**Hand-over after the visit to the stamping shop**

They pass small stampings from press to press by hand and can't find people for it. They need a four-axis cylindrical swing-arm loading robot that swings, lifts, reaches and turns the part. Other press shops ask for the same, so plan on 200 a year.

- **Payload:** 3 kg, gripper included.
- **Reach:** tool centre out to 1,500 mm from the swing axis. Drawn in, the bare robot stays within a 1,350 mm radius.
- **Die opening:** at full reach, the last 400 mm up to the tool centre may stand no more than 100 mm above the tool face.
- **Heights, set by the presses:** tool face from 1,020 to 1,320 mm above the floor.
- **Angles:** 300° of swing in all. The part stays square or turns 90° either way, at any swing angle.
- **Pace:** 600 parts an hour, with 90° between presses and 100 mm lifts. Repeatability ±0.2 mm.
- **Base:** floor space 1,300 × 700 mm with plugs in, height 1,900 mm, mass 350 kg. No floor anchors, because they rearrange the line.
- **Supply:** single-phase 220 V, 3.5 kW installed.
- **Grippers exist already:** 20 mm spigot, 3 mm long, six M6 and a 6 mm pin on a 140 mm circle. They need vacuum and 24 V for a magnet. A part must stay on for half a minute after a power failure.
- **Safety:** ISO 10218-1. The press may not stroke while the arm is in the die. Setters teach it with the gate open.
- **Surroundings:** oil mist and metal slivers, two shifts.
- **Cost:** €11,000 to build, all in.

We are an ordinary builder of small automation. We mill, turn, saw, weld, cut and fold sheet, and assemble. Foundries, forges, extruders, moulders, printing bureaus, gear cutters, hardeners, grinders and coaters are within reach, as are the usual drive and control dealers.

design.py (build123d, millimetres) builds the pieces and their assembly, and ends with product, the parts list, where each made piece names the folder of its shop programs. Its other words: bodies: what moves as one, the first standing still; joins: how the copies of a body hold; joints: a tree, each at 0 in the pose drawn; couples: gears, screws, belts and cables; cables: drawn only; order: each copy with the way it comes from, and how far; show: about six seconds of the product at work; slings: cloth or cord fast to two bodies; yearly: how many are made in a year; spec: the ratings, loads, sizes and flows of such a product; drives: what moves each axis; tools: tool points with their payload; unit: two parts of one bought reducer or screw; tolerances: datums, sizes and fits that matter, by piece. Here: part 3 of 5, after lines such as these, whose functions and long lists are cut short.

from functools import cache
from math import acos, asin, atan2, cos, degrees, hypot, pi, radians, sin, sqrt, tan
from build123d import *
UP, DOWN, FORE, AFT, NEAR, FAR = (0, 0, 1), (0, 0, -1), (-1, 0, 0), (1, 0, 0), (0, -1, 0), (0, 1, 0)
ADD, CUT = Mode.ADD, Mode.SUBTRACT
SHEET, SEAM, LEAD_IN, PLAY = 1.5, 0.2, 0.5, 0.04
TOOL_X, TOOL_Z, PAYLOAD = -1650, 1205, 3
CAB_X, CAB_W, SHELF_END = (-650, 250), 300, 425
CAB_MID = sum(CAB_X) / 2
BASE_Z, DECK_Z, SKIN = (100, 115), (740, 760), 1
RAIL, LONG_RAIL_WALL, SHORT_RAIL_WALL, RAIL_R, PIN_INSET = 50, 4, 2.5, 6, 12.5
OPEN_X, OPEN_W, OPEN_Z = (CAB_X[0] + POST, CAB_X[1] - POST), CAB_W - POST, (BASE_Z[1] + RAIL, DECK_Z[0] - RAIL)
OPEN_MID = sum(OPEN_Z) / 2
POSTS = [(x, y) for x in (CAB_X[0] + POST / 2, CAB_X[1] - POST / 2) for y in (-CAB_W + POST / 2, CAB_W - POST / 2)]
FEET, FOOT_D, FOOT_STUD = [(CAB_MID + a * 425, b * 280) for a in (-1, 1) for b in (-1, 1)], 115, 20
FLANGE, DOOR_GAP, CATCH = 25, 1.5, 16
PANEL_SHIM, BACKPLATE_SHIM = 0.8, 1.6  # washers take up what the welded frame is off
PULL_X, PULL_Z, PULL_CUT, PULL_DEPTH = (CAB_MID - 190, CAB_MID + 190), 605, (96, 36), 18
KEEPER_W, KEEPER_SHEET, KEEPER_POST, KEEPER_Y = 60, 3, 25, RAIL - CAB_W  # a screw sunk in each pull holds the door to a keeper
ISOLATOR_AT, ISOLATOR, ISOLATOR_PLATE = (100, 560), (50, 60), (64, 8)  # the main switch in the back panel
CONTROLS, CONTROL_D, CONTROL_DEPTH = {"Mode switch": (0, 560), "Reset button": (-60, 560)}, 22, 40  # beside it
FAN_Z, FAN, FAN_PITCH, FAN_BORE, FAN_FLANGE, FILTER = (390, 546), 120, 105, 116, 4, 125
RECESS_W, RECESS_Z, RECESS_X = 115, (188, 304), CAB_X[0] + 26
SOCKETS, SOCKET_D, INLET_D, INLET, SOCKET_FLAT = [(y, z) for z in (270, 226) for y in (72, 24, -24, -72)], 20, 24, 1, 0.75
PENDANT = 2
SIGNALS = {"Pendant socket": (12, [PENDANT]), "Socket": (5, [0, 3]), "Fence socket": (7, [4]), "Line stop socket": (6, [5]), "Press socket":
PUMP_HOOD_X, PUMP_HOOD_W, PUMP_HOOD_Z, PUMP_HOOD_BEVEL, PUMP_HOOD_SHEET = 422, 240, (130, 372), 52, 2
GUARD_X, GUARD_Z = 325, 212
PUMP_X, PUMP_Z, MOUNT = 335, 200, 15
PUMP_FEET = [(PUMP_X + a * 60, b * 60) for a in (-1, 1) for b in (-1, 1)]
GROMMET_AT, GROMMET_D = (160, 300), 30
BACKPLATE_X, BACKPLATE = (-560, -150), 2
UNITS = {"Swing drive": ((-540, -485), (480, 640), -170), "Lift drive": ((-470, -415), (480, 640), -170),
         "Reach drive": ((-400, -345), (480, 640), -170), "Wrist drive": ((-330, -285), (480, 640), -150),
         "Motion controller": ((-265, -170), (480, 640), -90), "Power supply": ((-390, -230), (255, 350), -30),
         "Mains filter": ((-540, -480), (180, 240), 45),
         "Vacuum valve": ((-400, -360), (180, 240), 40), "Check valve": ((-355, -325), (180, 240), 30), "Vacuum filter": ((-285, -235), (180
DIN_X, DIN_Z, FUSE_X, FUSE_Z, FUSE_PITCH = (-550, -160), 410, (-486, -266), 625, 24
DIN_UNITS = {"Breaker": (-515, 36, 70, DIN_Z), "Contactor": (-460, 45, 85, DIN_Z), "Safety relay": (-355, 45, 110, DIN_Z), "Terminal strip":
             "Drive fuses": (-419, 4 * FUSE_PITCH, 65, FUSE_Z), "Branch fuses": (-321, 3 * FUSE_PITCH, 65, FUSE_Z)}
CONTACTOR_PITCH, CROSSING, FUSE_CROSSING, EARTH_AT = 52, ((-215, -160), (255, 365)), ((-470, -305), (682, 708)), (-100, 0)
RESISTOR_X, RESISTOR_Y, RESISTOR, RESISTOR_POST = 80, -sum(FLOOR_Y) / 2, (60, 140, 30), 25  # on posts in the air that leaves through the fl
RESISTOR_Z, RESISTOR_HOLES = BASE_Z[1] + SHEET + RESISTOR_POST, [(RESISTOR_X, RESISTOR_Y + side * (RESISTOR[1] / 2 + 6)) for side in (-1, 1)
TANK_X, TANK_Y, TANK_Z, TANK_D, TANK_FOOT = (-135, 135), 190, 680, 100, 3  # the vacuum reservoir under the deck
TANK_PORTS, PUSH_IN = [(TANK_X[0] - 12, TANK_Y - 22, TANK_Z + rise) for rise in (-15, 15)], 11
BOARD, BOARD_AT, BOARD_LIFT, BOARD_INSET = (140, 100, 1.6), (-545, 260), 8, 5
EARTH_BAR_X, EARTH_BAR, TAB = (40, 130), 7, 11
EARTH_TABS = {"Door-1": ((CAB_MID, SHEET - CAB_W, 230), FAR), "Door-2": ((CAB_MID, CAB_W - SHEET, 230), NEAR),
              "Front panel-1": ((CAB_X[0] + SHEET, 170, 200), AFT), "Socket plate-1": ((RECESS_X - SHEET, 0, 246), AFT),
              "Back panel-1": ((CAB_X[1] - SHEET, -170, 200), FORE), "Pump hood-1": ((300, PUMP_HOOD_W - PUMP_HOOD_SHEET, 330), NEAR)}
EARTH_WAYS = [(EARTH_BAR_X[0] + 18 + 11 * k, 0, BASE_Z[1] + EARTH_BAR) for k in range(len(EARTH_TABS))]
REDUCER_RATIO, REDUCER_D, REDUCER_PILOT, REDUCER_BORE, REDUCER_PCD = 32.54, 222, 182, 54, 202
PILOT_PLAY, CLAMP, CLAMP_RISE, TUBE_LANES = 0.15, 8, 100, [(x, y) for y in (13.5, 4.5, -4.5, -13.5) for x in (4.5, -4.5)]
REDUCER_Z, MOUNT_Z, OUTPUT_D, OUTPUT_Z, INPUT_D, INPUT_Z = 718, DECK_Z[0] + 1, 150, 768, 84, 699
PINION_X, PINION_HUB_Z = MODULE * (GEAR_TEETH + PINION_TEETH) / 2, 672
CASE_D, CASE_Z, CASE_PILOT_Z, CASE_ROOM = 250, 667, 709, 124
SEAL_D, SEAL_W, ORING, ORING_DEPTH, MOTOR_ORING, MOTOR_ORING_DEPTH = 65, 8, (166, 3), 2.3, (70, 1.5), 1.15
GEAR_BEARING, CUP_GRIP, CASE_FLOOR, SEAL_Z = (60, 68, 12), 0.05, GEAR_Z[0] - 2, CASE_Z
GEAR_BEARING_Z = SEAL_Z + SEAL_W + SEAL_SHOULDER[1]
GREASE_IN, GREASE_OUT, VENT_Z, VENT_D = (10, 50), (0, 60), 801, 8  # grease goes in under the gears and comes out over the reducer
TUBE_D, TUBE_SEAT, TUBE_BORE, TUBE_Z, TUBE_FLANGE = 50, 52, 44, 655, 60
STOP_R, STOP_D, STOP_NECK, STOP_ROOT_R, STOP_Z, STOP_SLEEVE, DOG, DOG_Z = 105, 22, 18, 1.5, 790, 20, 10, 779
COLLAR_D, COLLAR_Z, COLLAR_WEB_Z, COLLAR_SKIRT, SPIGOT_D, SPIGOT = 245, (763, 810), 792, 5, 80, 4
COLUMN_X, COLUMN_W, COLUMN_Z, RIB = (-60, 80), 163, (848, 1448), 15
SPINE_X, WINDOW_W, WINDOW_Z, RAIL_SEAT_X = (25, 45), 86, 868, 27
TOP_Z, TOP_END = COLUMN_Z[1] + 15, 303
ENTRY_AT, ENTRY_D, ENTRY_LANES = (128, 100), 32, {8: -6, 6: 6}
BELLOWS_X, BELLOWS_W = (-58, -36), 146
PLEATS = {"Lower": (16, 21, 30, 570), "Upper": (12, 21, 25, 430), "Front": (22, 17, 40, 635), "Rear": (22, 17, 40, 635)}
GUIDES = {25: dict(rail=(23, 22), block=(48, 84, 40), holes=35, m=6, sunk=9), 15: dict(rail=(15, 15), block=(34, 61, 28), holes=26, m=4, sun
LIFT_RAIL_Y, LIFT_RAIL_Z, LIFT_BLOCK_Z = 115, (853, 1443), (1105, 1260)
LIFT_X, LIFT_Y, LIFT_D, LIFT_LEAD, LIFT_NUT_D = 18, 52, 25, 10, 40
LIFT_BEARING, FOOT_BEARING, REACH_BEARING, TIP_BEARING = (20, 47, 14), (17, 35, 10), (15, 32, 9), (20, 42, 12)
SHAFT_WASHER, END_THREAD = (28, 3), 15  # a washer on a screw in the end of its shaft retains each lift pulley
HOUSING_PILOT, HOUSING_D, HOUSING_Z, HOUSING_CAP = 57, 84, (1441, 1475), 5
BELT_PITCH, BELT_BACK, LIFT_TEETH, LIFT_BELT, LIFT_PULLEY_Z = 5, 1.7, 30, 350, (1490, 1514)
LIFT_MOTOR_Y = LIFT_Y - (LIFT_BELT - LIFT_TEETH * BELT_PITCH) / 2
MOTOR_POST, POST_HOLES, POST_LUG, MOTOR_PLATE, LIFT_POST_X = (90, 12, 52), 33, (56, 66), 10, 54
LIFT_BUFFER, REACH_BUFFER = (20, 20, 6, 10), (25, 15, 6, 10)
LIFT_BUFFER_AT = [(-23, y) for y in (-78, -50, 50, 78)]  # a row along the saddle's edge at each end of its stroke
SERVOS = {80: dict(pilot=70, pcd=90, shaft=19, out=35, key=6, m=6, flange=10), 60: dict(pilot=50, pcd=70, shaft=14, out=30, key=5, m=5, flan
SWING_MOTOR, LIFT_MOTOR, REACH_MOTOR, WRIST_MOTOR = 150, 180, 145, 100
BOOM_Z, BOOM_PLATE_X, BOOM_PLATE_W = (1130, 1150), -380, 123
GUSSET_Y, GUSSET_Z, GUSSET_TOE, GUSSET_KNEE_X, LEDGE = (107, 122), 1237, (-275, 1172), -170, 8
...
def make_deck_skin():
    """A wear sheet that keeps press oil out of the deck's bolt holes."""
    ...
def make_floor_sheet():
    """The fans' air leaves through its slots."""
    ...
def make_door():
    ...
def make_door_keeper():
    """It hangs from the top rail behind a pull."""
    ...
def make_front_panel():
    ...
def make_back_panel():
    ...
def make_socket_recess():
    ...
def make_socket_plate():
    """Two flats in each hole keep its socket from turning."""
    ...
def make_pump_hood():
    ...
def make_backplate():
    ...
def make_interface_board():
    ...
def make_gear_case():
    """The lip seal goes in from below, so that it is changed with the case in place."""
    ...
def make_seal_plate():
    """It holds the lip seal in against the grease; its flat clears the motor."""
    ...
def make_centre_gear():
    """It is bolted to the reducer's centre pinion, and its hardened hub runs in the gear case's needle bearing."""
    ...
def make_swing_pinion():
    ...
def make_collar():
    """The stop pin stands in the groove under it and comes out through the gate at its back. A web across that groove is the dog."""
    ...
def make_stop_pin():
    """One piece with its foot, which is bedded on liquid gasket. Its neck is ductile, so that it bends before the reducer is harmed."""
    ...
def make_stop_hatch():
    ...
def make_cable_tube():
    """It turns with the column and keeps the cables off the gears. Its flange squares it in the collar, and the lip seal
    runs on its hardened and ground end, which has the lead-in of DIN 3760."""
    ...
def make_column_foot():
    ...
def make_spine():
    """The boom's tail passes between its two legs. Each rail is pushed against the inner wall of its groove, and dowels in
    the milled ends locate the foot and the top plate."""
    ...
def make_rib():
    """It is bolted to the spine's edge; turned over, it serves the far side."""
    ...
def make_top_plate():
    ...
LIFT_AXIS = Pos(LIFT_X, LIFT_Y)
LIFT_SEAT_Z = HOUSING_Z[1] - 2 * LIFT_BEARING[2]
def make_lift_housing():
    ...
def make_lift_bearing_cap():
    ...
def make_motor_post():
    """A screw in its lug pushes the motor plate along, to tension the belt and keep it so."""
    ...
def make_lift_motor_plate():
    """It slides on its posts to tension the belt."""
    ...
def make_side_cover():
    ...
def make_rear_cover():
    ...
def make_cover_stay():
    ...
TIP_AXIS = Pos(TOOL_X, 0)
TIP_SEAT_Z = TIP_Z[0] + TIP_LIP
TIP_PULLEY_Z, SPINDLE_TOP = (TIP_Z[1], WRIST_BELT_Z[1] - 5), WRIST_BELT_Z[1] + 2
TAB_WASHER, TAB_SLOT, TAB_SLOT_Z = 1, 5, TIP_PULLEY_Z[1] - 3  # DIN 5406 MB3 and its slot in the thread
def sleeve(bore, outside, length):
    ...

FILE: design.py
# Standard parts and bought units

def make_screw(kind, d, length):
    _, _, _, head, socket = METRIC[d]
    tip = min(0.12 * d, 0.6)
    shank = [(0, -length), (d - 2 * tip, -length), (d, tip - length), (d, 0)]
    crown = {CAP: [(head, 0), (head, 0.9 * d), (head * 0.9, d), (0, d)], SET: [(0, 0)],
             BUTTON: [(1.9 * d, 0), (1.9 * d, 0.08 * d), (1.72 * d, 0.22 * d), (1.3 * d, 0.42 * d), (0.78 * d, 0.55 * d), (0, 0.55 * d)]}[kind]
    with BuildPart() as p:
        turned(shank + crown)
        with BuildSketch(Plane.XY.offset(crown[-1][1])):
            RegularPolygon({CAP: socket, BUTTON: 0.62 * d, SET: d / 2}[kind] / 2, 6, major_radius=False)
        extrude(amount=-{CAP: 0.55, BUTTON: 0.35, SET: 0.4}[kind] * d, mode=CUT)
    return p.part


def hexagon(flats, span):
    with BuildSketch(Plane.XY.offset(span[0])) as plan:
        RegularPolygon(flats / 2, 6, major_radius=False)
    extrude(plan.sketch, span[1] - span[0])


def make_nut(d, flats, height):
    with BuildPart() as p:
        hexagon(flats, (0, height))
        Hole(d / 2)
    return p.part


def make_nylon_nut(d, flats, metal, height):
    with BuildPart() as p:
        hexagon(flats, (0, metal))
        turned([(0, metal), (flats - 0.4, metal), (flats - 1.4, height), (0, height)])
        Hole(d / 2)
    return p.part


def make_clinch_nut(d):
    hole, body, height = CLINCH[d]
    return make_round((d, -0.9), (hole, -0.9), (hole, 0), (body, 0), (body, height), (d, height))


def make_locknut(d, face, outside, height):
    with BuildPart() as p:
        turned([(d, 0), (face, 0), (outside, 1.5), (outside, height), (d, height)])
        with PolarLocations(outside / 2, 4):
            Box(3.4, 4, 3 * height, mode=CUT)
    return p.part


def make_tab_washer():
    """DIN 5406 MB3. Its inner tab lies in the spindle's slot, and one outer tab is bent up into the nut."""
    with BuildPart() as p:
        turned([(17.1, 0), (24, 0), (24, TAB_WASHER), (17.1, TAB_WASHER)])
        block((7, 9), pm(2), (0, TAB_WASHER))
        with Locations((0, 0, TAB_WASHER / 2)), PolarLocations(13.5, 10, 180 + 360 / 11, 3600 / 11):
            Box(5, 4, TAB_WASHER)
        block((-13.6, -11), pm(1.9), (0, TAB_WASHER))
        block((-13.6, -12.6), pm(1.9), (0, 4))
    return p.part


def make_round(*profile):
    with BuildPart() as p:
        turned(profile)
    return p.part


def make_bearing_rings(bore, outside, width):
    split = bore + (outside - bore) / 3
    return sleeve(bore, split - 0.2, width), make_round((split + 0.2, 0), (outside - 0.6, 0), (outside, 0.3), (outside, width - 0.3), (outside - 0.6, width), (split + 0.2, width))


def make_oring(bore, cord):
    with BuildPart() as p:
        Torus((bore + cord) / 2, cord / 2)
    return p.part


def make_grommet(hole, wall, bores, lip=1.5):
    """bores: each diameter, and how far it lies off the middle."""
    with BuildPart() as p:
        turned([(0, -2), (hole, -2), (hole + 2 * lip, 0), (hole, 0), (hole, wall), (hole + 6, wall), (hole + 6, wall + 2), (0, wall + 2)])
        for d, x in bores.items():
            holes(d, [(x, 0, -2)], UP, wall + 4)
    return p.part


def make_grease_nipple():
    """DIN 71412 A."""
    with BuildPart() as p:
        hexagon(7, (0, 3))
        turned([(0, -5.5), (6, -5.5), (6, 3), (4.5, 3), (4.5, 5.5), (6.5, 7), (4, 9.5), (0, 9.5)])
    return p.part


def make_vent_plug():
    with BuildPart() as p:
        hexagon(11, (0, 4))
        rods(VENT_D, [(0, 0, 0)], DOWN, 10)
    return p.part


def make_tube_plug():
    w, h = ARM_W - ARM_WALL, ARM_H / 2 - ARM_WALL
    with BuildPart() as p:
        block(pm(ARM_H / 2), pm(ARM_W), (0, 3), r=ARM_R)
        block(pm(h), pm(w), (-8, 0), r=ARM_R - ARM_WALL)
        block(pm(h - 2), pm(w - 2), (-8, 0), CUT)
    return p.part


FOOT_HEX_Z = BASE_Z[0] - 18


def make_foot():
    with BuildPart() as p:
        turned([(0, 0), (FOOT_D - 8, 0), (FOOT_D - 2, 3), (FOOT_D - 2, 9), (FOOT_D, 10), (FOOT_D, 34), (FOOT_D - 8, 39), (82, 41), (80, 51), (74, 54), (FOOT_STUD, 54), (FOOT_STUD, 140), (0, 140)])
        hexagon(30, (54, FOOT_HEX_Z - 2))
    return p.part


def barbs(u, half, z):
    """Two snap barbs of 0.6 with a lead-in, behind a wall that ends at z."""
    for side in (-1, 1):
        prism(across([(side * (half - 0.5), z), (side * (half + 0.7), z), (side * (half - 0.5), z - 5)], -u), AFT, 2 * u)


def make_door_pull():
    """A pocket under a sloping grip, with a boss for the screw that holds the door."""
    w, h, floor, boss = PULL_CUT[0] / 2 - 0.1, PULL_CUT[1] / 2 - 0.1, 1.6 - PULL_DEPTH, CAB_W + KEEPER_Y - KEEPER_POST
    with BuildPart() as p:
        block(pm(w + 7), pm(h + 6), (0, 3), r=4)
        block(pm(w), pm(h), (-PULL_DEPTH, 0), r=2.5)
        block(pm(w - 1.6), (1.6 - h, h - 1.6), (floor, 3), CUT, r=1.5)
        prism(across([(h + 2, 3), (h - 11, 6.5), (h - 11, 4.5), (h - 1, 1.5), (h + 2, 1.5)], -w), AFT, 2 * w)
        rods(14, [(0, 0, floor)], DOWN, boss + floor)
        holes(METRIC[DOOR_SCREWS.d][2], [(0, 0, floor)], DOWN, boss + floor - DOOR_SCREWS.grip)
        holes(METRIC[DOOR_SCREWS.d][1], [(0, 0, floor)], DOWN, boss)
        barbs(20, h, -SHEET - 0.1)
    return p.part


def make_socket(d, poles, pin=1.2):
    """A flanged shell with a key and its pins, and two flats on the thread behind."""
    with BuildPart() as p:
        turned([(0, -18), (d - 4, -18), (d - 4, -12), (d, -12), (d, 0), (d + 5, 0), (d + 5, 3), (d, 3), (d, 12), (d - 4, 12), (d - 4, 4), (0, 4)])
        for side in (-1, 1):
            block(pm(d), (side * (d / 2 - SOCKET_FLAT), side * d), (-12, 0), CUT)
        block((d / 2 - 3, d / 2 - 1.5), pm(1), (4, 12))
        rods(pin, level(ring(poles, d / 2, 180 / poles), 4), UP, 6)
    return p.part


def make_plug(d):
    """Coupling nut, body, and a ribbed bend guard."""
    ribs = [(d - 3 - 1.1 * k - groove, 46 + 5 * k + z) for k in range(8) for groove, z in ((0, 0), (0, 3), (2.4, 3), (2.4, 5))]
    return make_round((d, 4), (d + 5, 4), (d + 5, 18), (d, 20), (d, 43), *ribs, (0, ribs[-1][1]), (0, 12), (d, 12))


def make_control(key=False):
    """A 22 mm panel control: contact block, threaded neck, bezel, and a button or a lock with its key."""
    d = CONTROL_D
    with BuildPart() as p:
        turned([(0, -CONTROL_DEPTH), (d - 3, -CONTROL_DEPTH), (d - 3, -16), (d, -16), (d, 0), (d + 7, 0), (d + 7, 8), (d + 5, 10), (d, 10), (d, 9), (0, 9)])
        if key:
            block(pm(4), pm(1), (9, 16))
            rods(22, [(0, -1, 26)], FAR, 2)
    return p.part


def make_main_switch():
    with BuildPart() as p:
        window(*(pm(ISOLATOR[0] / 2, v) for v in ISOLATOR_AT), CAB_X[1] - SHEET, FORE, ISOLATOR[1], 3, ADD)
        rods(22, [(CAB_X[1], *ISOLATOR_AT)], FORE, SHEET)
        tapped(ISOLATOR_SCREWS)
    return p.part


def make_switch_handle():
    """Front plate, knob, and a grip with a hole for the padlock."""
    (y, z), (size, thickness), face = ISOLATOR_AT, ISOLATOR_PLATE, CAB_X[1] + ISOLATOR_PLATE[1]
    with BuildPart() as p:
        window(pm(size / 2, y), pm(size / 2, z), CAB_X[1], AFT, thickness, 5, ADD)
        rods(36, [(face, y, z)], AFT, 6)
        window(pm(6, y), pm(26, z), face, AFT, 24, 3, ADD)
        holes(7, [(face + 15, y - 6, z - 16)], FAR, 12)
        clearance(ISOLATOR_SCREWS)
    return p.part


def make_cable_clip():
    """It holds the reach motor's two leads clear of the turning shaft."""
    z = TONGUE[2]
    with BuildPart() as p:
        block((CLIP_X - 25, CLIP_X + 7), (-TONGUE[1], -20), (z, z + CLIP), r=3)
        for d, y in CLIP_LANES.items():
            holes(d + 0.2, [(CLIP_X, y, z)], UP, CLIP)
        clearance(CLIP_SCREW)
    return p.part


def make_door_catch():
    with BuildPart() as p:
        block(pm(22), (2 - PIN_INSET, 7), (-CATCH, 0), r=1)
        block(pm(22), (PIN_INSET + SHEET - RAIL, 7), (-CATCH, -6), r=1)
        Hole(METRIC[CATCH_SCREWS.d][1] / 2)
    return p.part


def make_fan():
    with BuildPart() as p:
        for z in (0, 38 - FAN_FLANGE):
            block(pm(FAN / 2), pm(FAN / 2), (z, z + FAN_FLANGE), r=5)
        rods(FAN - 0.6, [(0, 0, 0)], UP, 38)
        Hole(FAN_BORE / 2)
        holes(4.3, level(FAN_HOLES, 0), UP, 38)
        rods(52, [(0, 0, 4)], UP, 34)
        with Locations((0, 0, 36)), PolarLocations(42, 4, 45):
            Box(36, 5, 4)
        with Locations((0, 0, 18)), PolarLocations(40, 5):
            Box(32, 34, 1.5, rotation=(35, 0, 0))
    return p.part


def make_fan_filter():
    with BuildPart() as p:
        block(pm(FILTER / 2), pm(FILTER / 2), (0, 10), r=4)
        holes(FAN_BORE, [(0, 0, 3)], UP, 7)
        with BuildSketch(Plane.XY.offset(8)):
            for r in range(52, 5, -7):
                Circle(r + 1.5)
                Circle(r - 1.5, mode=CUT)
            for angle in (0, 45, 90, 135):
                Rectangle(FAN_BORE + 2, 3, rotation=angle)
        extrude(amount=2)
        holes(4.5, level(FAN_HOLES, 0), UP, 7)
        holes(8.5, level(FAN_HOLES, 7), UP, 3)
    return p.part


def make_wire_guard():
    with BuildPart() as p:
        with BuildSketch():
            for r in range(56, 10, -7):
                Circle(r + 0.9)
                Circle(r - 0.9, mode=CUT)
            Circle(8)
            for angle in (45, 135):
                Rectangle(FAN_PITCH * sqrt(2), 3.6, rotation=angle)
            with Locations(FAN_HOLES):
                Circle(4.3)
                Circle(2.3, mode=CUT)
        extrude(amount=2)
    return p.part


def make_pump():
    """Motor, crankcase, cylinder head and capacitor of a rocking-piston pump."""
    z = BASE_Z[1] + MOUNT
    with BuildPart() as p:
        rods(112, [(PUMP_X, -50, PUMP_Z)], FAR, 165)
        window(pm(56, PUMP_X), (PUMP_Z - 56, PUMP_Z + 70), -125, FAR, 78, 18, ADD)
        rods(72, [(PUMP_X, -86, PUMP_Z + 60)], UP, 40)
        block(pm(44, PUMP_X), (-128, -44), (PUMP_Z + 100, PUMP_Z + 126), r=10)
        rods(14, [(PUMP_X, -44, PUMP_Z + 113)], FAR, 14)
        rods(36, [(PUMP_X + 34, -20, PUMP_Z + 62)], FAR, 80)
        for y in sorted({y for _, y in PUMP_FEET}):
            block(pm(72, PUMP_X), pm(12, y), (z, z + 4), r=3)
            block(pm(26, PUMP_X), pm(12, y), (z, PUMP_Z - 40))
        holes(96, [(PUMP_X, -125, PUMP_Z)], FAR, 2)
        clearance(PUMP_SCREWS)
    return p.part


def make_unit(name):
    """A cased unit on the backplate, with two mounting tabs and a row of plugs."""
    x, z, depth = UNITS[name]
    back, way = (0, NEAR) if depth < 0 else (BACKPLATE, FAR)
    with BuildPart() as p:
        window(x, z, back, way, abs(depth), 2, ADD)
        window(pm(14, sum(x) / 2), (z[0] - 12, z[1] + 12), back, way, 2, 2, ADD)
        for k in (1, 2, 3):
            window(pm(7, sum(x) / 2), pm((z[1] - z[0]) / 10, z[0] + (z[1] - z[0]) * k / 4), back + depth, way, 8, mode=ADD)
        clearance(UNIT_SCREWS[name])
    return p.part


def make_braking_resistor():
    """A ribbed aluminium case with a tab at each end."""
    (width, length, height), z = RESISTOR, RESISTOR_Z
    with BuildPart() as p:
        block(pm(width / 2, RESISTOR_X), pm(length / 2, RESISTOR_Y), (z, z + height))
        block(pm(20, RESISTOR_X), pm(length / 2 + 12, RESISTOR_Y), (z, z + RESISTOR_SCREWS.grip), r=2)
        with Locations((RESISTOR_X, RESISTOR_Y, z + height)), GridLocations(8, 1, 7, 1):
            Box(4, length, 4, mode=CUT)
        clearance(RESISTOR_SCREWS)
    return p.part


def make_vacuum_tank():
    """A closed tube with a foot at each end and two push-in ports."""
    (x0, x1), top = TANK_X, DECK_Z[0]
    with BuildPart() as p:
        rods(TANK_D, [(x0, TANK_Y, TANK_Z)], AFT, x1 - x0)
        for end, out in ((x0, -1), (x1, 1)):
            block((end - out * TANK_FOOT, end), pm(15, TANK_Y), (TANK_Z, top))
            block((end, end + out * 20), pm(15, TANK_Y), (top - TANK_FOOT, top))
        rods(14, TANK_PORTS, AFT, x0 - TANK_PORTS[0][0])
        holes(TANK_D - 4, [(x0 + 4, TANK_Y, TANK_Z)], AFT, x1 - x0 - 8)
        holes(8, TANK_PORTS, AFT, PUSH_IN)
        holes(5, TANK_PORTS, AFT, x0 + 4 - TANK_PORTS[0][0])
        clearance(TANK_SCREWS)
    return p.part


def make_din_rail(span, height, screwed):
    """EN 60715 top-hat rail, 35 x 7.5."""
    half = [(0, 13.5), (6.5, 13.5), (6.5, 17.5), (7.5, 17.5), (7.5, 12.5), (1, 12.5)]
    section = [(BACKPLATE + y, height + z) for y, z in half + [(y, -z) for y, z in half[::-1]]]
    with BuildPart() as p:
        prism(across(section, span[0]), AFT, span[1] - span[0])
        clearance(screwed)
    return p.part


def make_din_unit(name):
    middle, width, depth, height = DIN_UNITS[name]
    x, face = pm(width / 2, middle), BACKPLATE + 7.5
    with BuildPart() as p:
        block(x, (face, face + depth * 0.7), pm(42, height))
        block(x, (face, face + depth), pm(22, height))
        for side in (-1, 1):
            hook = [(face, 17.6), (face - 1.1, 17.6), (face - 1.1, 16.8), (face - 4, 18.2), (face - 4, 19.1), (face, 19.1)]
            prism(across([(y, height + side * z) for y, z in hook], x[0]), AFT, width)
    return p.part


def make_standoff(d, flats, height, stud):
    with BuildPart() as p:
        hexagon(flats, (0, height))
        rods(d, [(0, 0, 0)], DOWN, stud)
        holes(d, [(0, 0, height)], DOWN, 2 * d)
    return p.part


def make_cable_clamp():
    """Two of these grip the eight lines, so that they twist only between them."""
    with BuildPart() as p:
        block((-28, 12), pm(39), (0, CLAMP), r=5)
        holes(8.2, level(TUBE_LANES, 0), UP, CLAMP)
        holes(METRIC[5][1], [(x, y, 0) for (x, y, _), _ in UPPER_CLAMP_SCREWS.seats], UP, CLAMP)
    return p.part


def make_reducer_case():
    pilot, lower, low = REDUCER_PILOT - PILOT_PLAY, REDUCER_PILOT - 2 * PLAY, CASE_PILOT_Z
    with BuildPart() as p:
        turned([(INPUT_D + 0.2, low), (lower - 2, low), (lower, low + 1), (lower, REDUCER_Z), (REDUCER_D, REDUCER_Z), (REDUCER_D, MOUNT_Z), (pilot, MOUNT_Z),
                (pilot, DECK_Z[1] - 3), (pilot - 2, DECK_Z[1] - 2), (OUTPUT_D + 0.1, DECK_Z[1] - 2), (OUTPUT_D + 0.1, REDUCER_Z - 1), (INPUT_D + 0.2, REDUCER_Z - 1)])
        clearance(REDUCER_BOLTS, CASE_BOLTS)
    return p.part


def make_reducer_output():
    with BuildPart() as p:
        turned([(REDUCER_BORE, REDUCER_Z), (OUTPUT_D - PLAY, REDUCER_Z), (OUTPUT_D - PLAY, OUTPUT_Z), (REDUCER_BORE, OUTPUT_Z)])
        tapped(COLLAR_BOLTS)
        holes(VENT_D, [(*GREASE_OUT, REDUCER_Z)], UP, OUTPUT_Z - REDUCER_Z)
    return p.part


def make_reducer_input():
    with BuildPart() as p:
        turned([(REDUCER_BORE, INPUT_Z), (INPUT_D - PLAY, INPUT_Z), (INPUT_D - PLAY, REDUCER_Z - 0.5), (REDUCER_BORE, REDUCER_Z - 0.5)])
        tapped(GEAR_SCREWS)
    return p.part


def make_stator(size, length):
    """A servo's case with its encoder cap and its two plugs."""
    s, half = SERVOS[size], size / 2
    corner = s["pcd"] / 2 - METRIC[s["m"]][3] / 2 - 1.5
    with BuildPart() as p:
        block(pm(half), pm(half), (-s["flange"], 0), r=5)
        rods(s["pilot"] - PLAY, [(0, 0, 0)], UP, 3)
        with BuildSketch():
            Rectangle(size, size)
            Rectangle(2 * corner, 2 * corner, rotation=45, mode=Mode.INTERSECT)
        extrude(amount=24 - length)
        rods(size - 8, [(0, 0, -length)], UP, 24)
        block((0, half + 12), pm(13), (30 - length, 52 - length), r=2)
        block((0, half + 12), pm(9), (4 - length, 22 - length), r=2)
        holes(METRIC[s["m"]][1], level(ring(4, s["pcd"], 45), 0), DOWN, s["flange"])
        turned([(0, 3), (s["shaft"] + 0.1, 3), (s["shaft"] + 0.1, -18), (half + 1, -18), (half + 1, 40 - length), (0, 40 - length)], mode=CUT)
    return p.part


def feather(d, key, span):
    """A DIN 6885 key as it stands out of an upright shaft, toward +x."""
    block((0, d / 2 + key / 2 - 0.5), pm(key / 2 - 0.01), span)


def make_rotor(size, length):
    """Its shaft has a key and a tapped centre."""
    s = SERVOS[size]
    with BuildPart() as p:
        turned([(0, s["out"]), (s["shaft"] - 1, s["out"]), (s["shaft"], s["out"] - 0.5), (s["shaft"], -18.1), (size / 2, -18.1), (size / 2, 40.1 - length), (0, 40.1 - length)])
        feather(s["shaft"], s["key"], (s["out"] - 22, s["out"] - 2))
        blind_threads(s["m"], [Pos(0, 0, s["out"])], END_THREAD)
    return p.part


def rail_section(size, play=0):
    w, h = GUIDES[size]["rail"]
    half = [(w / 2, 0), (w / 2, 0.3 * h), (0.36 * w, 0.45 * h), (0.36 * w, 0.6 * h), (w / 2, 0.75 * h), (w / 2, h + play)]
    return [(y + play, z) for y, z in half] + [(-y - play, z) for y, z in half[::-1]]


def make_guide_rail(size, span):
    g, length = GUIDES[size], span[1] - span[0]
    seats = grid([v - sum(span) / 2 for v in rail_holes(span)], 0, g["rail"][1])
    with BuildPart() as p:
        prism(across(rail_section(size), -length / 2), AFT, length)
        holes(METRIC[g["m"]][1], seats, DOWN, g["rail"][1])
        holes(METRIC[g["m"]][2], seats, DOWN, g["sunk"])
    return p.part


def block_holes(size):
    return grid(pm(GUIDES[size]["holes"] / 2), pm(GUIDES[size]["holes"] / 2), GUIDES[size]["block"][2])


def make_guide_block(size):
    w, length, h = GUIDES[size]["block"]
    with BuildPart() as p:
        block(pm(length * 0.35), pm(w / 2), (0.15 * h, h))
        block(pm(length / 2), pm(w / 2 - 1), (0.15 * h, h - 1))
        prism(across(rail_section(size, 0.03), -length / 2), AFT, length, CUT)
        holes(GUIDES[size]["m"], block_holes(size), DOWN, 1.5 * GUIDES[size]["m"])
    return p.part


LIFT_KEY, LIFT_KEY_AT = (5, 18), (FOOT_BEARING[0] / 2 - 3, 0, LIFT_PULLEY_MID)


def make_lift_screw():
    low, end, journal = COLUMN_Z[0], FOOT_BEARING[0], LIFT_BEARING[0]
    with BuildPart() as p:
        turned([(0, low - 11), (end - 1, low - 11), (end, low - 10.5), (end, low), (22, low), (22, low + 2), (LIFT_D, low + 4), (LIFT_D, LIFT_SEAT_Z), (journal, LIFT_SEAT_Z),
                (journal, LIFT_PULLEY_Z[0]), (end, LIFT_PULLEY_Z[0]), (end, LIFT_PULLEY_Z[1] - 0.5), (end - 1, LIFT_PULLEY_Z[1]), (0, LIFT_PULLEY_Z[1])])
        key_shape(*LIFT_KEY, LIFT_KEY_AT, CUT)
        blind_threads(SCREW_END_SCREW.d, [Pos(0, 0, LIFT_PULLEY_Z[1])], END_THREAD)
    return p.part


def make_lift_nut():
    z, flange = NUT_BLOCK_Z, LIFT_NUT_SCREWS.grip
    with BuildPart() as p:
        turned([(LIFT_D + 0.1, z - 73), (LIFT_NUT_D - PLAY, z - 73), (LIFT_NUT_D - PLAY, z), (62, z), (62, z + flange), (LIFT_D + 0.1, z + flange)], [LIFT_AXIS])
        block(pm(24, LIFT_X), pm(40, LIFT_Y), (z - 73, z + flange), Mode.INTERSECT)
        clearance(LIFT_NUT_SCREWS)
    return p.part


REACH_AXIS, COUPLING_BORE = frame((0, 0, REACH_Z), AFT, FAR), 12
REACH_KEY = (4, 14)
REACH_KEY_AT = grid(COUPLING_BORE / 2 - 2.5, 0, (HEEL_COUPLING_X[0] + 9, SHAFT_X[0] + 10, SHAFT_X[1] - 9))


def make_reach_screw():
    journal, nose, neck, end = REACH_BEARING[0], BED_X[0], HEEL_COUPLING_X[0] - 2, HEEL_COUPLING_X[0] + 18
    with BuildPart() as p:
        turned([(0, nose - 10), (journal - 1, nose - 10), (journal, nose - 9.5), (journal, nose), (REACH_D, nose), (REACH_D, FIXED_X[0]), (journal, FIXED_X[0]),
                (journal, neck), (COUPLING_BORE, neck), (COUPLING_BORE, end - 0.5), (COUPLING_BORE - 1, end), (0, end)])
        key_shape(*REACH_KEY, REACH_KEY_AT[0], CUT)
    return p.part


def make_reach_shaft():
    (x0, x1), d = SHAFT_X, COUPLING_BORE
    with BuildPart() as p:
        turned([(0, x0), (d - 1, x0), (d, x0 + 0.5), (d, x1 - 0.5), (d - 1, x1), (0, x1)])
        for at in REACH_KEY_AT[1:]:
            key_shape(*REACH_KEY, at, CUT)
    return p.part


def make_reach_nut():
    """DIN 69051-5, hole pattern 1: six holes of 6.6, of which the four at 45 degrees are used."""
    x, flange = NUT_HOUSING_X[1], REACH_NUT_SCREWS.grip
    with BuildPart() as p:
        turned([(REACH_D + 0.1, x - 45), (REACH_NUT_D - PLAY, x - 45), (REACH_NUT_D - PLAY, x), (58, x), (58, x + flange), (REACH_D + 0.1, x + flange)], [REACH_AXIS])
        block((x - 45, x + flange), pm(22), pm(40, REACH_Z), Mode.INTERSECT)
        clearance(REACH_NUT_SCREWS)
        holes(METRIC[6][1], across(ring(2, REACH_NUT_PCD, 90, (0, REACH_Z)), x), AFT, flange)
    return p.part


def make_coupling(span, middle, bore, key, set_screws):
    x0, x1 = span
    with BuildPart() as p:
        turned([(0, x0), (40, x0), (40, middle - 3), (37, middle - 3), (37, middle + 3), (40, middle + 3), (40, x1), (0, x1)])
        keyed_bore(COUPLING_BORE, REACH_KEY[0], (0, 0), (x0, middle))
        keyed_bore(bore, key, (0, 0), (middle, x1))
        holes(set_screws.d, [(0, 0, x) for (x, _, _), _ in set_screws.seats], FAR, 21)
    return p.part


def tip_radius(teeth):
    """Of an HTD 5M pulley."""
    return teeth * BELT_PITCH / (2 * pi) - 0.57


def pulley_teeth(teeth, span):
    with BuildSketch(Plane.XY.offset(span[0])) as plan:
        Circle(tip_radius(teeth))
        with PolarLocations(tip_radius(teeth) - 0.6, teeth):
            Circle(1.6, mode=CUT)
    extrude(plan.sketch, span[1] - span[0])


def make_lift_pulley(bore, key):
    z0, z1 = LIFT_PULLEY_Z
    with BuildPart() as p:
        pulley_teeth(LIFT_TEETH, LIFT_PULLEY_Z)
        rods(54, [(0, 0, z0), (0, 0, z1 - 1.5)], UP, 1.5)
        keyed_bore(bore, key, (0, 0), LIFT_PULLEY_Z)
        holes(4, [(0, 0, LIFT_PULLEY_MID)], FORE, 30)
    return p.part

def make_wrist_pulley():
    z0, z1 = WRIST_BELT_Z
    with BuildPart() as p:
        pulley_teeth(WRIST_TEETH[0], (z0 - 0.3, z1 + 0.3))
        rods(33, [(0, 0, z0 - 1.5), (0, 0, z1 + 0.3)], UP, 1.2)
        rods(24, [(0, 0, z1)], UP, 10)
        keyed_bore(SERVOS[60]["shaft"], SERVOS[60]["key"], (0, 0), (z0 - 1.5, z1 + 10))
        holes(4, [(0, 0, WRIST_PULLEY_SCREW.seats[0][0][2])], FORE, 13)
    return p.part


def make_tip_pulley():
    z0, z1 = WRIST_BELT_Z
    with BuildPart() as p:
        pulley_teeth(WRIST_TEETH[1], (z0 - 0.5, z1 + 0.5))
        turned([(0, TIP_PULLEY_Z[0]), (23.5, TIP_PULLEY_Z[0]), (23.5, TIP_PULLEY_Z[0] + 0.5), (27, TIP_PULLEY_Z[0] + 2.5), (27, z0), (0, z0)])
        rods(60, [(0, 0, z0 - 1.5), (0, 0, z1 + 0.5)], UP, 1)
        holes(38, [(0, 0, TIP_PULLEY_Z[1])], UP, 10)
        keyed_bore(TIP_BEARING[0], 6, (0, 0), TIP_PULLEY_Z)
    return p.part


def make_belt(a, b, teeth, span):
    """The belt's back as it lies on the pulleys at a and b; its teeth are left out."""
    distance, turn = hypot(b[0] - a[0], b[1] - a[1]), degrees(atan2(b[1] - a[1], b[0] - a[0]))
    with BuildPart() as p:
        for more, mode in ((BELT_BACK, ADD), (0, CUT)):
            r, q = (tip_radius(n) + more for n in teeth)
            lean = asin((r - q) / distance)
            c, s = cos(lean), sin(lean)
            with BuildSketch(Plane((*a, span[0])).rotated((0, 0, turn))):
                with BuildLine():
                    ThreePointArc((r * s, r * c), (-r, 0), (r * s, -r * c))
                    Line((r * s, -r * c), (distance + q * s, -q * c))
                    ThreePointArc((distance + q * s, -q * c), (distance + q, 0), (distance + q * s, q * c))
                    Line((distance + q * s, q * c), (r * s, r * c))
                make_face()
            extrude(amount=span[1] - span[0], mode=mode)
    return p.part


WRIST_AXIS, GEARBOX_SPLIT_Z = Pos(WRIST_X, 0), GEARBOX_Z + 40


def make_gearbox_case():
    top = GEARBOX_Z + GEARBOX
    with BuildPart() as p:
        turned([(0, GEARBOX_Z - 3), (40 - PLAY, GEARBOX_Z - 3), (40 - PLAY, GEARBOX_Z), (60, GEARBOX_Z), (60, top - 26), (0, top - 26)], [WRIST_AXIS])
        block(pm(30, WRIST_X), pm(30), (top - 26, top), r=4)
        turned([(0, GEARBOX_Z - 3), (14.1, GEARBOX_Z - 3), (14.1, GEARBOX_Z + 10), (30.1, GEARBOX_Z + 10), (30.1, top - 4), (SERVOS[60]["pilot"], top - 4), (SERVOS[60]["pilot"], top), (0, top)], [WRIST_AXIS], CUT)
        holes(8, [(WRIST_X, 0, GEARBOX_HUB_SCREW.seats[0][0][2])], FORE, 31)
        tapped(GEARBOX_SCREWS, WRIST_MOTOR_SCREWS)
    return p.part


def make_gearbox_output():
    end = WRIST_BELT_Z[0] - 1.5
    with BuildPart() as p:
        turned([(0, end), (13, end), (14, end + 0.5), (14, GEARBOX_Z + 10.1), (30, GEARBOX_Z + 10.1), (30, GEARBOX_SPLIT_Z), (0, GEARBOX_SPLIT_Z)])
        feather(14, 5, (end + 2, end + 24))
    return p.part


def make_gearbox_input():
    top, s = GEARBOX_Z + GEARBOX, SERVOS[60]
    with BuildPart() as p:
        rods(30, [(0, 0, GEARBOX_SPLIT_Z + 0.5)], UP, top - 5 - GEARBOX_SPLIT_Z)
        keyed_bore(s["shaft"], s["key"], (0, 0), (top - s["out"] - 1, top))
        holes(4, [(0, 0, GEARBOX_HUB_SCREW.seats[0][0][2])], FORE, 16)
    return p.part


def make_key(size, length):
    with BuildPart() as p:
        key_shape(size, length)
    return p.part


def make_earth_lug():
    with BuildPart() as p:
        turned([(6.4, 0), (13, 0), (13, 1), (6.4, 1)])
        block((5, 14), pm(3), (0, 1))
        rods(6, [(12, 0, 3)], AFT, 10)
    return p.part


def make_earth_tab():
    with BuildPart() as p:
        rods(8, [(0, 0, 0)], UP, 1)
        block(pm(3.15), pm(0.4), (0, TAB))
    return p.part


def make_earth_bar():
    with BuildPart() as p:
        block(EARTH_BAR_X, pm(6), (BASE_Z[1], BASE_Z[1] + EARTH_BAR))
        holes(4, EARTH_WAYS, DOWN, 5)
        clearance(EARTH_BAR_SCREWS)
    return p.part


def slider_outline():
    """Half of a boom bellows' guide plate, in the bellows' own x and y. It rides on the cover's ledge, with an ear down the
    shoulder outside and a tongue down the slot inside."""
    (flank, low), (edge, top), (slot, _) = BOOM_SECTION[-3:]
    (ear, drop), ledge, depth = SLIDER_EAR, top - PLEAT_Z[0], PLEAT_Z[1] - PLEAT_Z[0]
    outer, inner, lean = edge + SLIDER_PLAY, slot - SLIDER_PLAY, (flank - edge) / (top - low)
    return [(depth, edge), (2, edge + 2), (ledge - 1, ear), (ledge - drop, ear), (ledge - drop, outer + lean * drop), (ledge, outer), (ledge, inner), (ledge - SLIDER_TONGUE, inner)]


def make_bellows(half, depth, length, name, slider=()):
    """A pleated U of coated fabric along z, open toward -x, with a stiff frame at each end. slider: half the outline of a plate in each pleat."""
    def section(z, inset):
        w, d, t = half - inset, depth - inset, 0.8
        return Wire.make_polygon(level([(0, -w), (d, -w), (d, w), (0, w), (0, w - t), (d - t, w - t), (d - t, t - w), (0, t - w)], z))

    pleats, side = PLEATS[name][:2]
    pitch = (length - 2 * SHEET) / pleats
    fold = sqrt(side ** 2 - (pitch / 2) ** 2)
    with BuildPart() as p:
        add(Solid.make_loft([section(SHEET + k * pitch / 2, 0.2 + fold * (k % 2)) for k in range(2 * pleats + 1)], ruled=True))
        for z in (0, length - SHEET):
            block((0, depth), pm(half), (z, z + SHEET))
        if slider:
            with BuildSketch([Plane.XY.offset(SHEET + k * pitch) for k in range(1, pleats)]):
                Polygon(*slider, *[(x, -y) for x, y in slider[::-1]], align=None)
            extrude(amount=SLIDER / 2, both=True)
    return p.part


def make_drag_chain(place, width, r, fixed, moving, *screwed):
    """A loop of hollow links with its two runs, and a tab on each end link."""
    w, h = width / 2, CHAIN[1] / 2
    stations = [(x, -r, 0) for x in range(12, round(fixed), CHAIN_PITCH)] + [(x, r, 0) for x in range(12, round(moving), CHAIN_PITCH)]
    turns = round(pi * r / CHAIN_PITCH)
    stations += [(-r * sin(a), r * cos(a), degrees(a)) for a in (pi * (k + 0.5) / turns for k in range(turns))]
    with BuildPart() as links:
        for wall, mode in ((0, ADD), (CHAIN_WALL, CUT)):
            with BuildSketch(Plane.XZ):
                Circle(r + h - wall)
                Circle(r - h + wall, mode=CUT)
                Rectangle(2 * r, 4 * r, align=(Align.MIN, Align.CENTER), mode=CUT)
                for length, z in ((fixed, -r), (moving, r)):
                    if length:
                        with Locations((0, z)):
                            Rectangle(length, 2 * (h - wall), align=(Align.MIN, Align.CENTER))
            extrude(amount=w - wall, both=True, mode=mode)
        pivots = [Location((x, z), angle) for x, z, angle in stations]
        with BuildSketch(Plane.XZ), Locations(pivots):
            Rectangle(3, 2 * h + 2)
        extrude(amount=w - CHAIN_WALL, both=True, mode=CUT)
        for side in (-1, 1):
            with BuildSketch(Plane.XZ.offset(side * w)), Locations(pivots):
                Circle(7.5)
                Circle(3, mode=CUT)
                Rectangle(1.2, 2 * h + 2)
            extrude(amount=-side * 0.7, mode=CUT)
        block((fixed - 4, fixed + CHAIN_TAB), pm(w), (-r - h, 3 - r - h))
        block((moving - 0.5, moving + CHAIN_TAB), pm(w), (r + h - 3, r + h))
    with BuildPart() as p:
        add(place * links.part)
        clearance(*screwed)
    return p.part


def make_switch_bezel():
    w, h = (DISPLAY_X[1] - DISPLAY_X[0]) / 2 - 0.1, (DISPLAY_Z[1] - DISPLAY_Z[0]) / 2 - 0.1
    with BuildPart() as p:
        block(pm(w + 2), pm(h + 3), (0, 1), r=1)
        block(pm(w), pm(h), (-8, 0))
        block(pm(w - 1.4), pm(h - 1.4), (-8, -1), CUT)
        block(pm(12.1), pm(12.1), (-8, 1), CUT)
        barbs(6, h, -SHEET - 0.1)
    return p.part


def make_pressure_switch():
    with BuildPart() as p:
        block(pm(15), pm(15.5), (1, 6), r=1.5)
        block(pm(12), pm(12), (-22, 1))
        block(pm(11), (-6, 12), (5, 6), CUT)
        barbs(5, 12, -1.1)
    return p.part


def make_switch_display():
    with BuildPart() as p:
        block(pm(11), (-6, 12), (5, 5.8))
    return p.part


def make_magnet_terminal():
    """It stands still under the arm, and the coiled lead plugs into it."""
    (x, y), z = TERMINAL_AT, CARRIAGE_Z[1] - TERMINAL_H
    with BuildPart() as p:
        block(pm(11, x), pm(16, y), (z, CARRIAGE_Z[1]), r=1)
        holes(4, [(x + 11, y + 9, z + 4)], FORE, 5)
        holes(4, [(x, y + 16, z + 3)], NEAR, 5)
        holes(4, grid(pm(5, x), y - 10, z), UP, 3)
        clearance(TERMINAL_SCREW)
    return p.part


def make_magnet_outlet():
    with BuildPart() as p:
        turned([(5, -DISC), (8, -DISC), (8, 0), (10, 0), (10, OUTLET_H + 3), (0, OUTLET_H + 3), (0, -2), (5, -2)])
        rods(5, [(0, 0, OUTLET_H)], AFT, 12)
    return p.part


def make_vacuum_elbow():
    with BuildPart() as p:
        turned([(2.5, -6), (5, -6), (5, 0), (10, 0), (10, 11), (0, 11), (0, 7), (2.5, 7)])
        rods(9.6, [(0, 0, 6)], AFT, 17)
        holes(6, [(6, 0, 6)], AFT, 11)
        holes(2.4, [(0, 0, 6)], AFT, 7)
    return p.part


def make_dowel(d, length):
    return make_round((0, 0), (0.8 * d, 0), (d, 0.8), (d, length - 0.8), (0.8 * d, length), (0, length))


def make_buffer(d, height, stud, length):
    return make_round((0, -length), (stud, -length), (stud, 0), (d, 0), (d, height - 2), (d - 4, height), (0, height))


def screws(piece):
    patterns = [s for s in Screws.patterns if s.piece == piece]
    screw = make_screw(patterns[0].kind, patterns[0].d, patterns[0].length)
    return [at * screw for s in patterns for at in s.places()]


def copies(piece, places):
    return [at * piece for at in places]


HERE = Location()
TURNED_ROUND = Pos(2 * CAB_MID, 0) * Rot(0, 0, 180)
SOCKET_FACES = [frame(at, FORE) for at in across(SOCKETS, RECESS_X - SHEET - 2)]
SIGNAL_FACES = [at for k, at in enumerate(SOCKET_FACES) if k != INLET]
CAPPED_FACES = [at for k, at in enumerate(SOCKET_FACES) if k not in (INLET, PENDANT)]
CONTROL_FACES = {name: frame((CAB_X[1], *at), AFT) for name, at in CONTROLS.items()}
# Each frame corner: where it lies, the way that it faces, and the ways along its rail and its post
FRAME_CORNERS = [(Vector(corner), way, along_rail, along_post) for z, along_post in zip(OPEN_Z, (UP, DOWN)) for corner, way, along_rail in (
    *[((x, way[1] * CAB_W, z), way, along_rail) for way in (NEAR, FAR) for x, along_rail in zip(OPEN_X, (AFT, FORE))],
    *[((x, y, z), way, along_rail) for x, way in zip(CAB_X, (FORE, AFT)) for y, along_rail in zip(pm(OPEN_W), (FAR, NEAR))])]
KEEPERS = [side * Pos(x - PULL_X[0], 0) for side in (HERE, TURNED_ROUND) for x in PULL_X]
COIL_LEAN = -105  # how an outlet beside the hub points, against its radius
DISPLAY_FACE = frame((sum(DISPLAY_X) / 2, -HOOD_W, sum(DISPLAY_Z) / 2), NEAR)
CHAIN_R = (HOOD_BASE_Z[1] - BOOM_Z[1] - CHAIN[1]) / 2
CHAIN_LOOP = Pos(CHAIN_LOOP_X, CHAIN_Y, (BOOM_Z[1] + HOOD_BASE_Z[1]) / 2)
LIFT_CHAIN_LOOP = frame((SPINE_X[1] + CHAIN[1] / 2 + LIFT_CHAIN_R, LIFT_CHAIN_Y, LIFT_CHAIN_Z), AFT)
UPPER_BELLOWS_Z = GUSSET_Z + LEDGE


def corner_place(corner, way, along_rail, along_post):
    x_dir = along_rail if Vector(along_rail).cross(Vector(along_post)).dot(Vector(way)) > 0 else along_post
    return frame(corner, way, x_dir)


if __name__ == "__main__":
    lift_inner, lift_outer = make_bearing_rings(*LIFT_BEARING)
    foot_inner, foot_outer = make_bearing_rings(*FOOT_BEARING)
    reach_inner, reach_outer = make_bearing_rings(*REACH_BEARING)
    tip_inner, tip_outer = make_bearing_rings(*TIP_BEARING)
    lift_seats = [LIFT_AXIS * Pos(0, 0, LIFT_SEAT_Z + k * LIFT_BEARING[2]) for k in (0, 1)]
    reach_seats = [REACH_AXIS * Pos(0, 0, FIXED_X[0] + k * REACH_BEARING[2]) for k in (0, 1)]
    tip_seats = [TIP_AXIS * Pos(0, 0, z) for z in (TIP_SEAT_Z, TIP_Z[1] - TIP_BEARING[2])]
    foot_seat, nose_seat = LIFT_AXIS * Pos(0, 0, COLUMN_Z[0] - FOOT_BEARING[2]), REACH_AXIS * Pos(0, 0, BED_X[0] - REACH_BEARING[2])

    sockets = lambda name: copies(make_socket(SOCKET_D, SIGNALS[name][0]), [SOCKET_FACES[k] for k in SIGNALS[name][1]])
    by_the_hub = lambda angle: Pos(*on_disc(COIL_END_R, angle), TOOL_Z + DISC) * Rot(0, 0, angle + COIL_LEAN)
    rail_z = (BASE_Z[1] + RAIL / 2, DECK_Z[0] - RAIL / 2)
    upside_down = Pos(0, 0, 2 * OPEN_MID) * Rot(180, 0, 0)
    column_pleats = lambda z0, z1, name: make_bellows(BELLOWS_W, BELLOWS_X[1] - BELLOWS_X[0], z1 - z0, name)
    boom_pleats = lambda x0, x1, name: make_bellows(PLEAT_W, PLEAT_Z[1] - PLEAT_Z[0], x1 - x0, name, slider_outline())
    assembly = Compound(children=[
        HERE * make_base_plate(),  # Base plate-1
        *copies(make_post(), [HERE, upside_down, TURNED_ROUND * upside_down, TURNED_ROUND]),  # Post
        *copies(make_post_cap(), [Pos(x, y, DECK_Z[0]) for x, y in POSTS]),  # Post cap
        *copies(make_long_rail(), [side * Pos(CAB_MID, RAIL / 2 - CAB_W, z) * Rot(turn, 0, 0) for side in (HERE, TURNED_ROUND) for z, turn in zip(rail_z, (0, 180))]),  # Long rail
        *copies(make_short_rail(), [side * Pos(CAB_X[0] + RAIL / 2, 0, z) * Rot(0, 0, -90) for side in (HERE, TURNED_ROUND) for z in rail_z]),  # Short rail
        *copies(make_frame_corner(), [corner_place(*corner) for corner in FRAME_CORNERS]),  # Frame corner
        *copies(make_foot(), [Pos(x, y) for x, y in FEET]),  # Foot
        *copies(make_nut(FOOT_STUD, 30, 18), [Pos(x, y, FOOT_HEX_Z) for x, y in FEET]),  # Foot locknut
        HERE * make_deck(),  # Deck-1
        HERE * make_deck_skin(),  # Deck skin-1
        *copies(make_floor_sheet(), [HERE, TURNED_ROUND]),  # Floor sheet
        *copies(make_door(), [HERE, TURNED_ROUND]),  # Door
        *copies(make_door_pull(), [side * frame((x, -CAB_W, PULL_Z), NEAR) for side in (HERE, TURNED_ROUND) for x in PULL_X]),  # Door pull
        *copies(make_door_catch(), [Pos(x, y, OPEN_Z[1]) * Rot(0, 0, 180 * (y > 0)) for (x, y, _), _ in CATCH_SCREWS.seats]),  # Door catch
        *copies(make_door_keeper(), KEEPERS),  # Door keeper
        *copies(make_standoff(5, 8, KEEPER_POST, 6), [at * frame((PULL_X[0], KEEPER_Y, PULL_Z), NEAR) for at in KEEPERS]),  # Keeper post
        HERE * make_front_panel(),  # Front panel-1
        HERE * make_back_panel(),  # Back panel-1
        HERE * make_main_switch(),  # Main switch-1
        HERE * make_switch_handle(),  # Switch handle-1
        CONTROL_FACES["Mode switch"] * make_control(key=True),  # Mode switch-1
        CONTROL_FACES["Reset button"] * make_control(),  # Reset button-1
        *copies(make_nut(CONTROL_D, 26, 3), [at * Pos(0, 0, -SHEET - 3) for at in CONTROL_FACES.values()]),  # Control nut
        *copies(sleeve(4.3, 9, PANEL_SHIM), [at for s in (FRONT_SCREWS, BACK_SCREWS) for at in s.places(s.grip)]),  # Panel shim
        HERE * make_socket_recess(),  # Socket recess-1
        HERE * make_socket_plate(),  # Socket plate-1
        *sockets("Socket"),  # Socket
        *sockets("Pendant socket"),  # Pendant socket
        *sockets("Fence socket"),  # Fence socket
        *sockets("Line stop socket"),  # Line stop socket
        *sockets("Press socket"),  # Press socket
        *sockets("Neighbour socket"),  # Neighbour socket
        SOCKET_FACES[INLET] * make_socket(INLET_D, 3, 2.5),  # Mains inlet-1
        SOCKET_FACES[INLET] * Pos(0, 0, -5) * make_nut(INLET_D, 28, 3),  # Inlet nut-1
        *copies(make_nut(SOCKET_D, 24, 3), [at * Pos(0, 0, -5) for at in SIGNAL_FACES]),  # Socket nut
        *copies(make_round((SOCKET_D, 4), (24, 4), (24, 17), (21, 19), (0, 19), (0, 12), (SOCKET_D, 12)), CAPPED_FACES),  # Socket cap
        SOCKET_FACES[INLET] * make_plug(INLET_D),  # Mains plug-1
        SOCKET_FACES[PENDANT] * make_plug(SOCKET_D),  # Pendant plug-1
        *copies(make_fan(), [frame((CAB_X[0] + SHEET, 0, z), AFT) for z in FAN_Z]),  # Fan
        *copies(make_fan_filter(), [frame((CAB_X[0], 0, z), FORE) for z in FAN_Z]),  # Fan filter
        *copies(make_nylon_nut(4, 7, 3.2, 5), [at for _, at in FAN_SCREWS.nuts()]),  # Fan nut
        frame((CAB_X[1] - SHEET, *GROMMET_AT), AFT) * make_grommet(GROMMET_D, SHEET, {22: 0}),  # Grommet-1
        HERE * make_pump(),  # Vacuum pump-1
        *copies(make_round((0, -10), (6, -10), (6, 0), (20, 0), (20, MOUNT), (6, MOUNT), (6, MOUNT - 8), (0, MOUNT - 8)), [Pos(x, y, BASE_Z[1]) for x, y in PUMP_FEET]),  # Pump mount
        HERE * make_pump_hood(),  # Pump hood-1
        *copies(make_wire_guard(), [frame((GUARD_X, way[1] * PUMP_HOOD_W, GUARD_Z), way) for way in (NEAR, FAR)]),  # Wire guard
        HERE * make_backplate(),  # Backplate-1
        *copies(sleeve(6.4, 12, BACKPLATE_SHIM), BACKPLATE_HEADS.places(BACKPLATE_HEADS.grip)),  # Backplate shim
        HERE * make_unit("Swing drive"),  # Swing drive-1
        HERE * make_unit("Lift drive"),  # Lift drive-1
        HERE * make_unit("Reach drive"),  # Reach drive-1
        HERE * make_unit("Wrist drive"),  # Wrist drive-1
        HERE * make_unit("Motion controller"),  # Motion controller-1
        HERE * make_unit("Power supply"),  # Power supply-1
        HERE * make_unit("Mains filter"),  # Mains filter-1
        HERE * make_braking_resistor(),  # Braking resistor-1
        *copies(make_standoff(4, 7, RESISTOR_POST, 8), RESISTOR_SCREWS.places(RESISTOR_SCREWS.grip + RESISTOR_POST)),  # Resistor post
        *copies(make_nut(4, 7, 3.2), [at for _, at in RESISTOR_SCREWS.nuts(RESISTOR_POST + SHEET)]),  # Resistor nut
        HERE * make_vacuum_tank(),  # Vacuum tank-1
        HERE * make_unit("Vacuum valve"),  # Vacuum valve-1
        HERE * make_unit("Check valve"),  # Check valve-1
        HERE * make_unit("Vacuum filter"),  # Vacuum filter-1
        Pos(*EARTH_AT, BASE_Z[1]) * make_earth_lug(),  # Earth lug-1
        HERE * make_earth_bar(),  # Earth bar-1
        *copies(make_earth_tab(), [frame(*seat) for seat in EARTH_TABS.values()]),  # Earth tab
        HERE * make_din_rail(DIN_X, DIN_Z, DIN_SCREWS),  # DIN rail-1
        HERE * make_din_rail(FUSE_X, FUSE_Z, FUSE_SCREWS),  # Fuse rail-1
        HERE * make_din_unit("Drive fuses"),  # Drive fuses-1
        HERE * make_din_unit("Branch fuses"),  # Branch fuses-1
        HERE * make_din_unit("Breaker"),  # Breaker-1
        *copies(make_din_unit("Contactor"), [HERE, Pos(CONTACTOR_PITCH, 0)]),  # Contactor
        HERE * make_din_unit("Safety relay"),  # Safety relay-1
        HERE * make_din_unit("Terminal strip"),  # Terminal strip-1
        frame((BOARD_AT[0], -BOARD_LIFT, BOARD_AT[1]), NEAR) * make_interface_board(),  # Interface board-1
        *copies(make_standoff(3, 5.5, BOARD_LIFT, 4), BOARD_SCREWS.places(BOARD_LIFT + BOARD[2])),  # Board standoff
        HERE * make_reducer_case(),  # Reducer case-1
        HERE * make_reducer_output(),  # Reducer output-1
        HERE * make_reducer_input(),  # Reducer input-1
        HERE * make_gear_case(),  # Gear case-1
        Pos(0, 0, CASE_PILOT_Z - ORING_DEPTH / 2) * make_oring(*ORING),  # Gear case O-ring-1
        Pos(PINION_X, 0, CASE_Z + MOTOR_ORING_DEPTH / 2) * make_oring(*MOTOR_ORING),  # Motor O-ring-1
        frame((*GREASE_IN, CASE_Z), DOWN) * make_grease_nipple(),  # Grease nipple-1
        frame((0, COLLAR_D / 2, VENT_Z), FAR) * make_vent_plug(),  # Vent plug-1
        Pos(0, 0, SEAL_Z) * make_round((TUBE_D + 4, 0), (SEAL_D, 0), (SEAL_D, SEAL_W), (SEAL_D - 3, SEAL_W), (SEAL_D - 3, 2), (TUBE_D + 5, 2), (TUBE_D + 3, 7), (TUBE_D - 0.6, 6)),  # Lip seal-1
        HERE * make_seal_plate(),  # Seal plate-1
        HERE * make_centre_gear(),  # Centre gear-1
        Pos(0, 0, GEAR_BEARING_Z) * sleeve(GEAR_BEARING[0] + PLAY, *GEAR_BEARING[1:]),  # Gear bearing-1
        HERE * make_swing_pinion(),  # Swing pinion-1
        SWING_FACE * make_stator(80, SWING_MOTOR),  # Swing motor-1
        frame(SWING_FACE.position) * make_rotor(80, SWING_MOTOR),  # Swing rotor-1
        HERE * make_stop_pin(),  # Stop pin-1
        Pos(STOP_R, 0, STOP_Z - STOP_SLEEVE) * sleeve(STOP_NECK - 0.4, STOP_D, STOP_SLEEVE),  # Stop sleeve-1
        HERE * make_collar(),  # Collar-1
        HERE * make_stop_hatch(),  # Stop hatch-1
        HERE * make_cable_tube(),  # Cable tube-1
        *copies(make_dowel(*DOWEL), [frame(at, way) * Pos(0, 0, -DOWEL_SUNK) for _, points, way in DOWELS.values() for at in points]),  # Dowel
        *copies(make_standoff(5, 8, CLAMP_RISE, 8), LOWER_CLAMP_SCREWS.places(CLAMP + CLAMP_RISE)),  # Clamp standoff
        *copies(make_cable_clamp(), [Pos(0, 0, z) for z in (BASE_Z[1] + CLAMP_RISE, COLUMN_Z[0])]),  # Cable clamp
        HERE * make_column_foot(),  # Column foot-1
        HERE * make_spine(),  # Spine-1
        *copies(make_rib(), [HERE, Pos(0, 0, sum(COLUMN_Z)) * Rot(180, 0, 0)]),  # Rib
        HERE * make_top_plate(),  # Top plate-1
        Pos(*ENTRY_AT, COLUMN_Z[1]) * make_grommet(ENTRY_D, TOP_Z - COLUMN_Z[1], ENTRY_LANES, 0.5),  # Cable entry-1
        *copies(make_guide_rail(25, LIFT_RAIL_Z), [frame((RAIL_SEAT_X, y, sum(LIFT_RAIL_Z) / 2), FORE) for y in pm(LIFT_RAIL_Y)]),  # Lift rail
        *copies(make_guide_block(25), [frame(at, FORE) for at in grid(RAIL_SEAT_X, pm(LIFT_RAIL_Y), LIFT_BLOCK_Z)]),  # Lift block
        *copies(make_buffer(*LIFT_BUFFER), [frame(at, way) for z, way in zip(COLUMN_Z, (UP, DOWN)) for at in level(LIFT_BUFFER_AT, z)]),  # Lift buffer
        *copies(make_buffer(*REACH_BUFFER), [frame(at, way) for x, way in zip(BED_X, (AFT, FORE)) for at in grid(x, pm(REACH_BUFFER_AT[0]), REACH_BUFFER_AT[1])]),  # Reach buffer
        LIFT_AXIS * make_lift_screw(),  # Lift screw-1
        LIFT_AXIS * Pos(LIFT_KEY_AT) * make_key(*LIFT_KEY),  # Lift key-1
        HERE * make_lift_nut(),  # Lift nut-1
        foot_seat * foot_inner,  # Foot bearing inner-1
        foot_seat * foot_outer,  # Foot bearing outer-1
        HERE * make_lift_housing(),  # Lift housing-1
        *copies(lift_inner, lift_seats),  # Lift bearing inner
        *copies(lift_outer, lift_seats),  # Lift bearing outer
        HERE * make_lift_bearing_cap(),  # Lift bearing cap-1
        LIFT_AXIS * Pos(0, 0, HOUSING_Z[1]) * make_locknut(20, 27, 32, 11),  # Lift locknut-1
        LIFT_AXIS * make_lift_pulley(FOOT_BEARING[0], 5),  # Lift screw pulley-1
        Pos(LIFT_X, LIFT_MOTOR_Y) * make_lift_pulley(SERVOS[80]["shaft"], SERVOS[80]["key"]),  # Lift motor pulley-1
        *copies(sleeve(METRIC[6][1], *SHAFT_WASHER), [at for s in (SCREW_END_SCREW, MOTOR_END_SCREW) for at in s.places(s.grip)]),  # Shaft washer
        HERE * make_belt((LIFT_X, LIFT_Y), (LIFT_X, LIFT_MOTOR_Y), (LIFT_TEETH, LIFT_TEETH), pm(10, LIFT_PULLEY_MID)),  # Lift belt-1
        *copies(make_motor_post(), [Pos(x, LIFT_MOTOR_Y, TOP_Z) * Rot(0, 0, 90) for x in pm(LIFT_POST_X, LIFT_X)] + [Pos(WRIST_POST_X, y, CARRIAGE_Z[1]) * Rot(0, 0, 180) for y in pm(WRIST_POST_Y)]),  # Motor post
        HERE * make_lift_motor_plate(),  # Lift motor plate-1
        LIFT_FACE * make_stator(80, LIFT_MOTOR),  # Lift motor-1
        LIFT_FACE * make_rotor(80, LIFT_MOTOR),  # Lift rotor-1
        *copies(make_side_cover(), [HERE, Pos(0, 0, sum(COLUMN_Z)) * Rot(180, 0, 0)]),  # Side cover
        HERE * make_rear_cover(),  # Rear cover-1
        HERE * make_cover_stay(),  # Cover stay-1
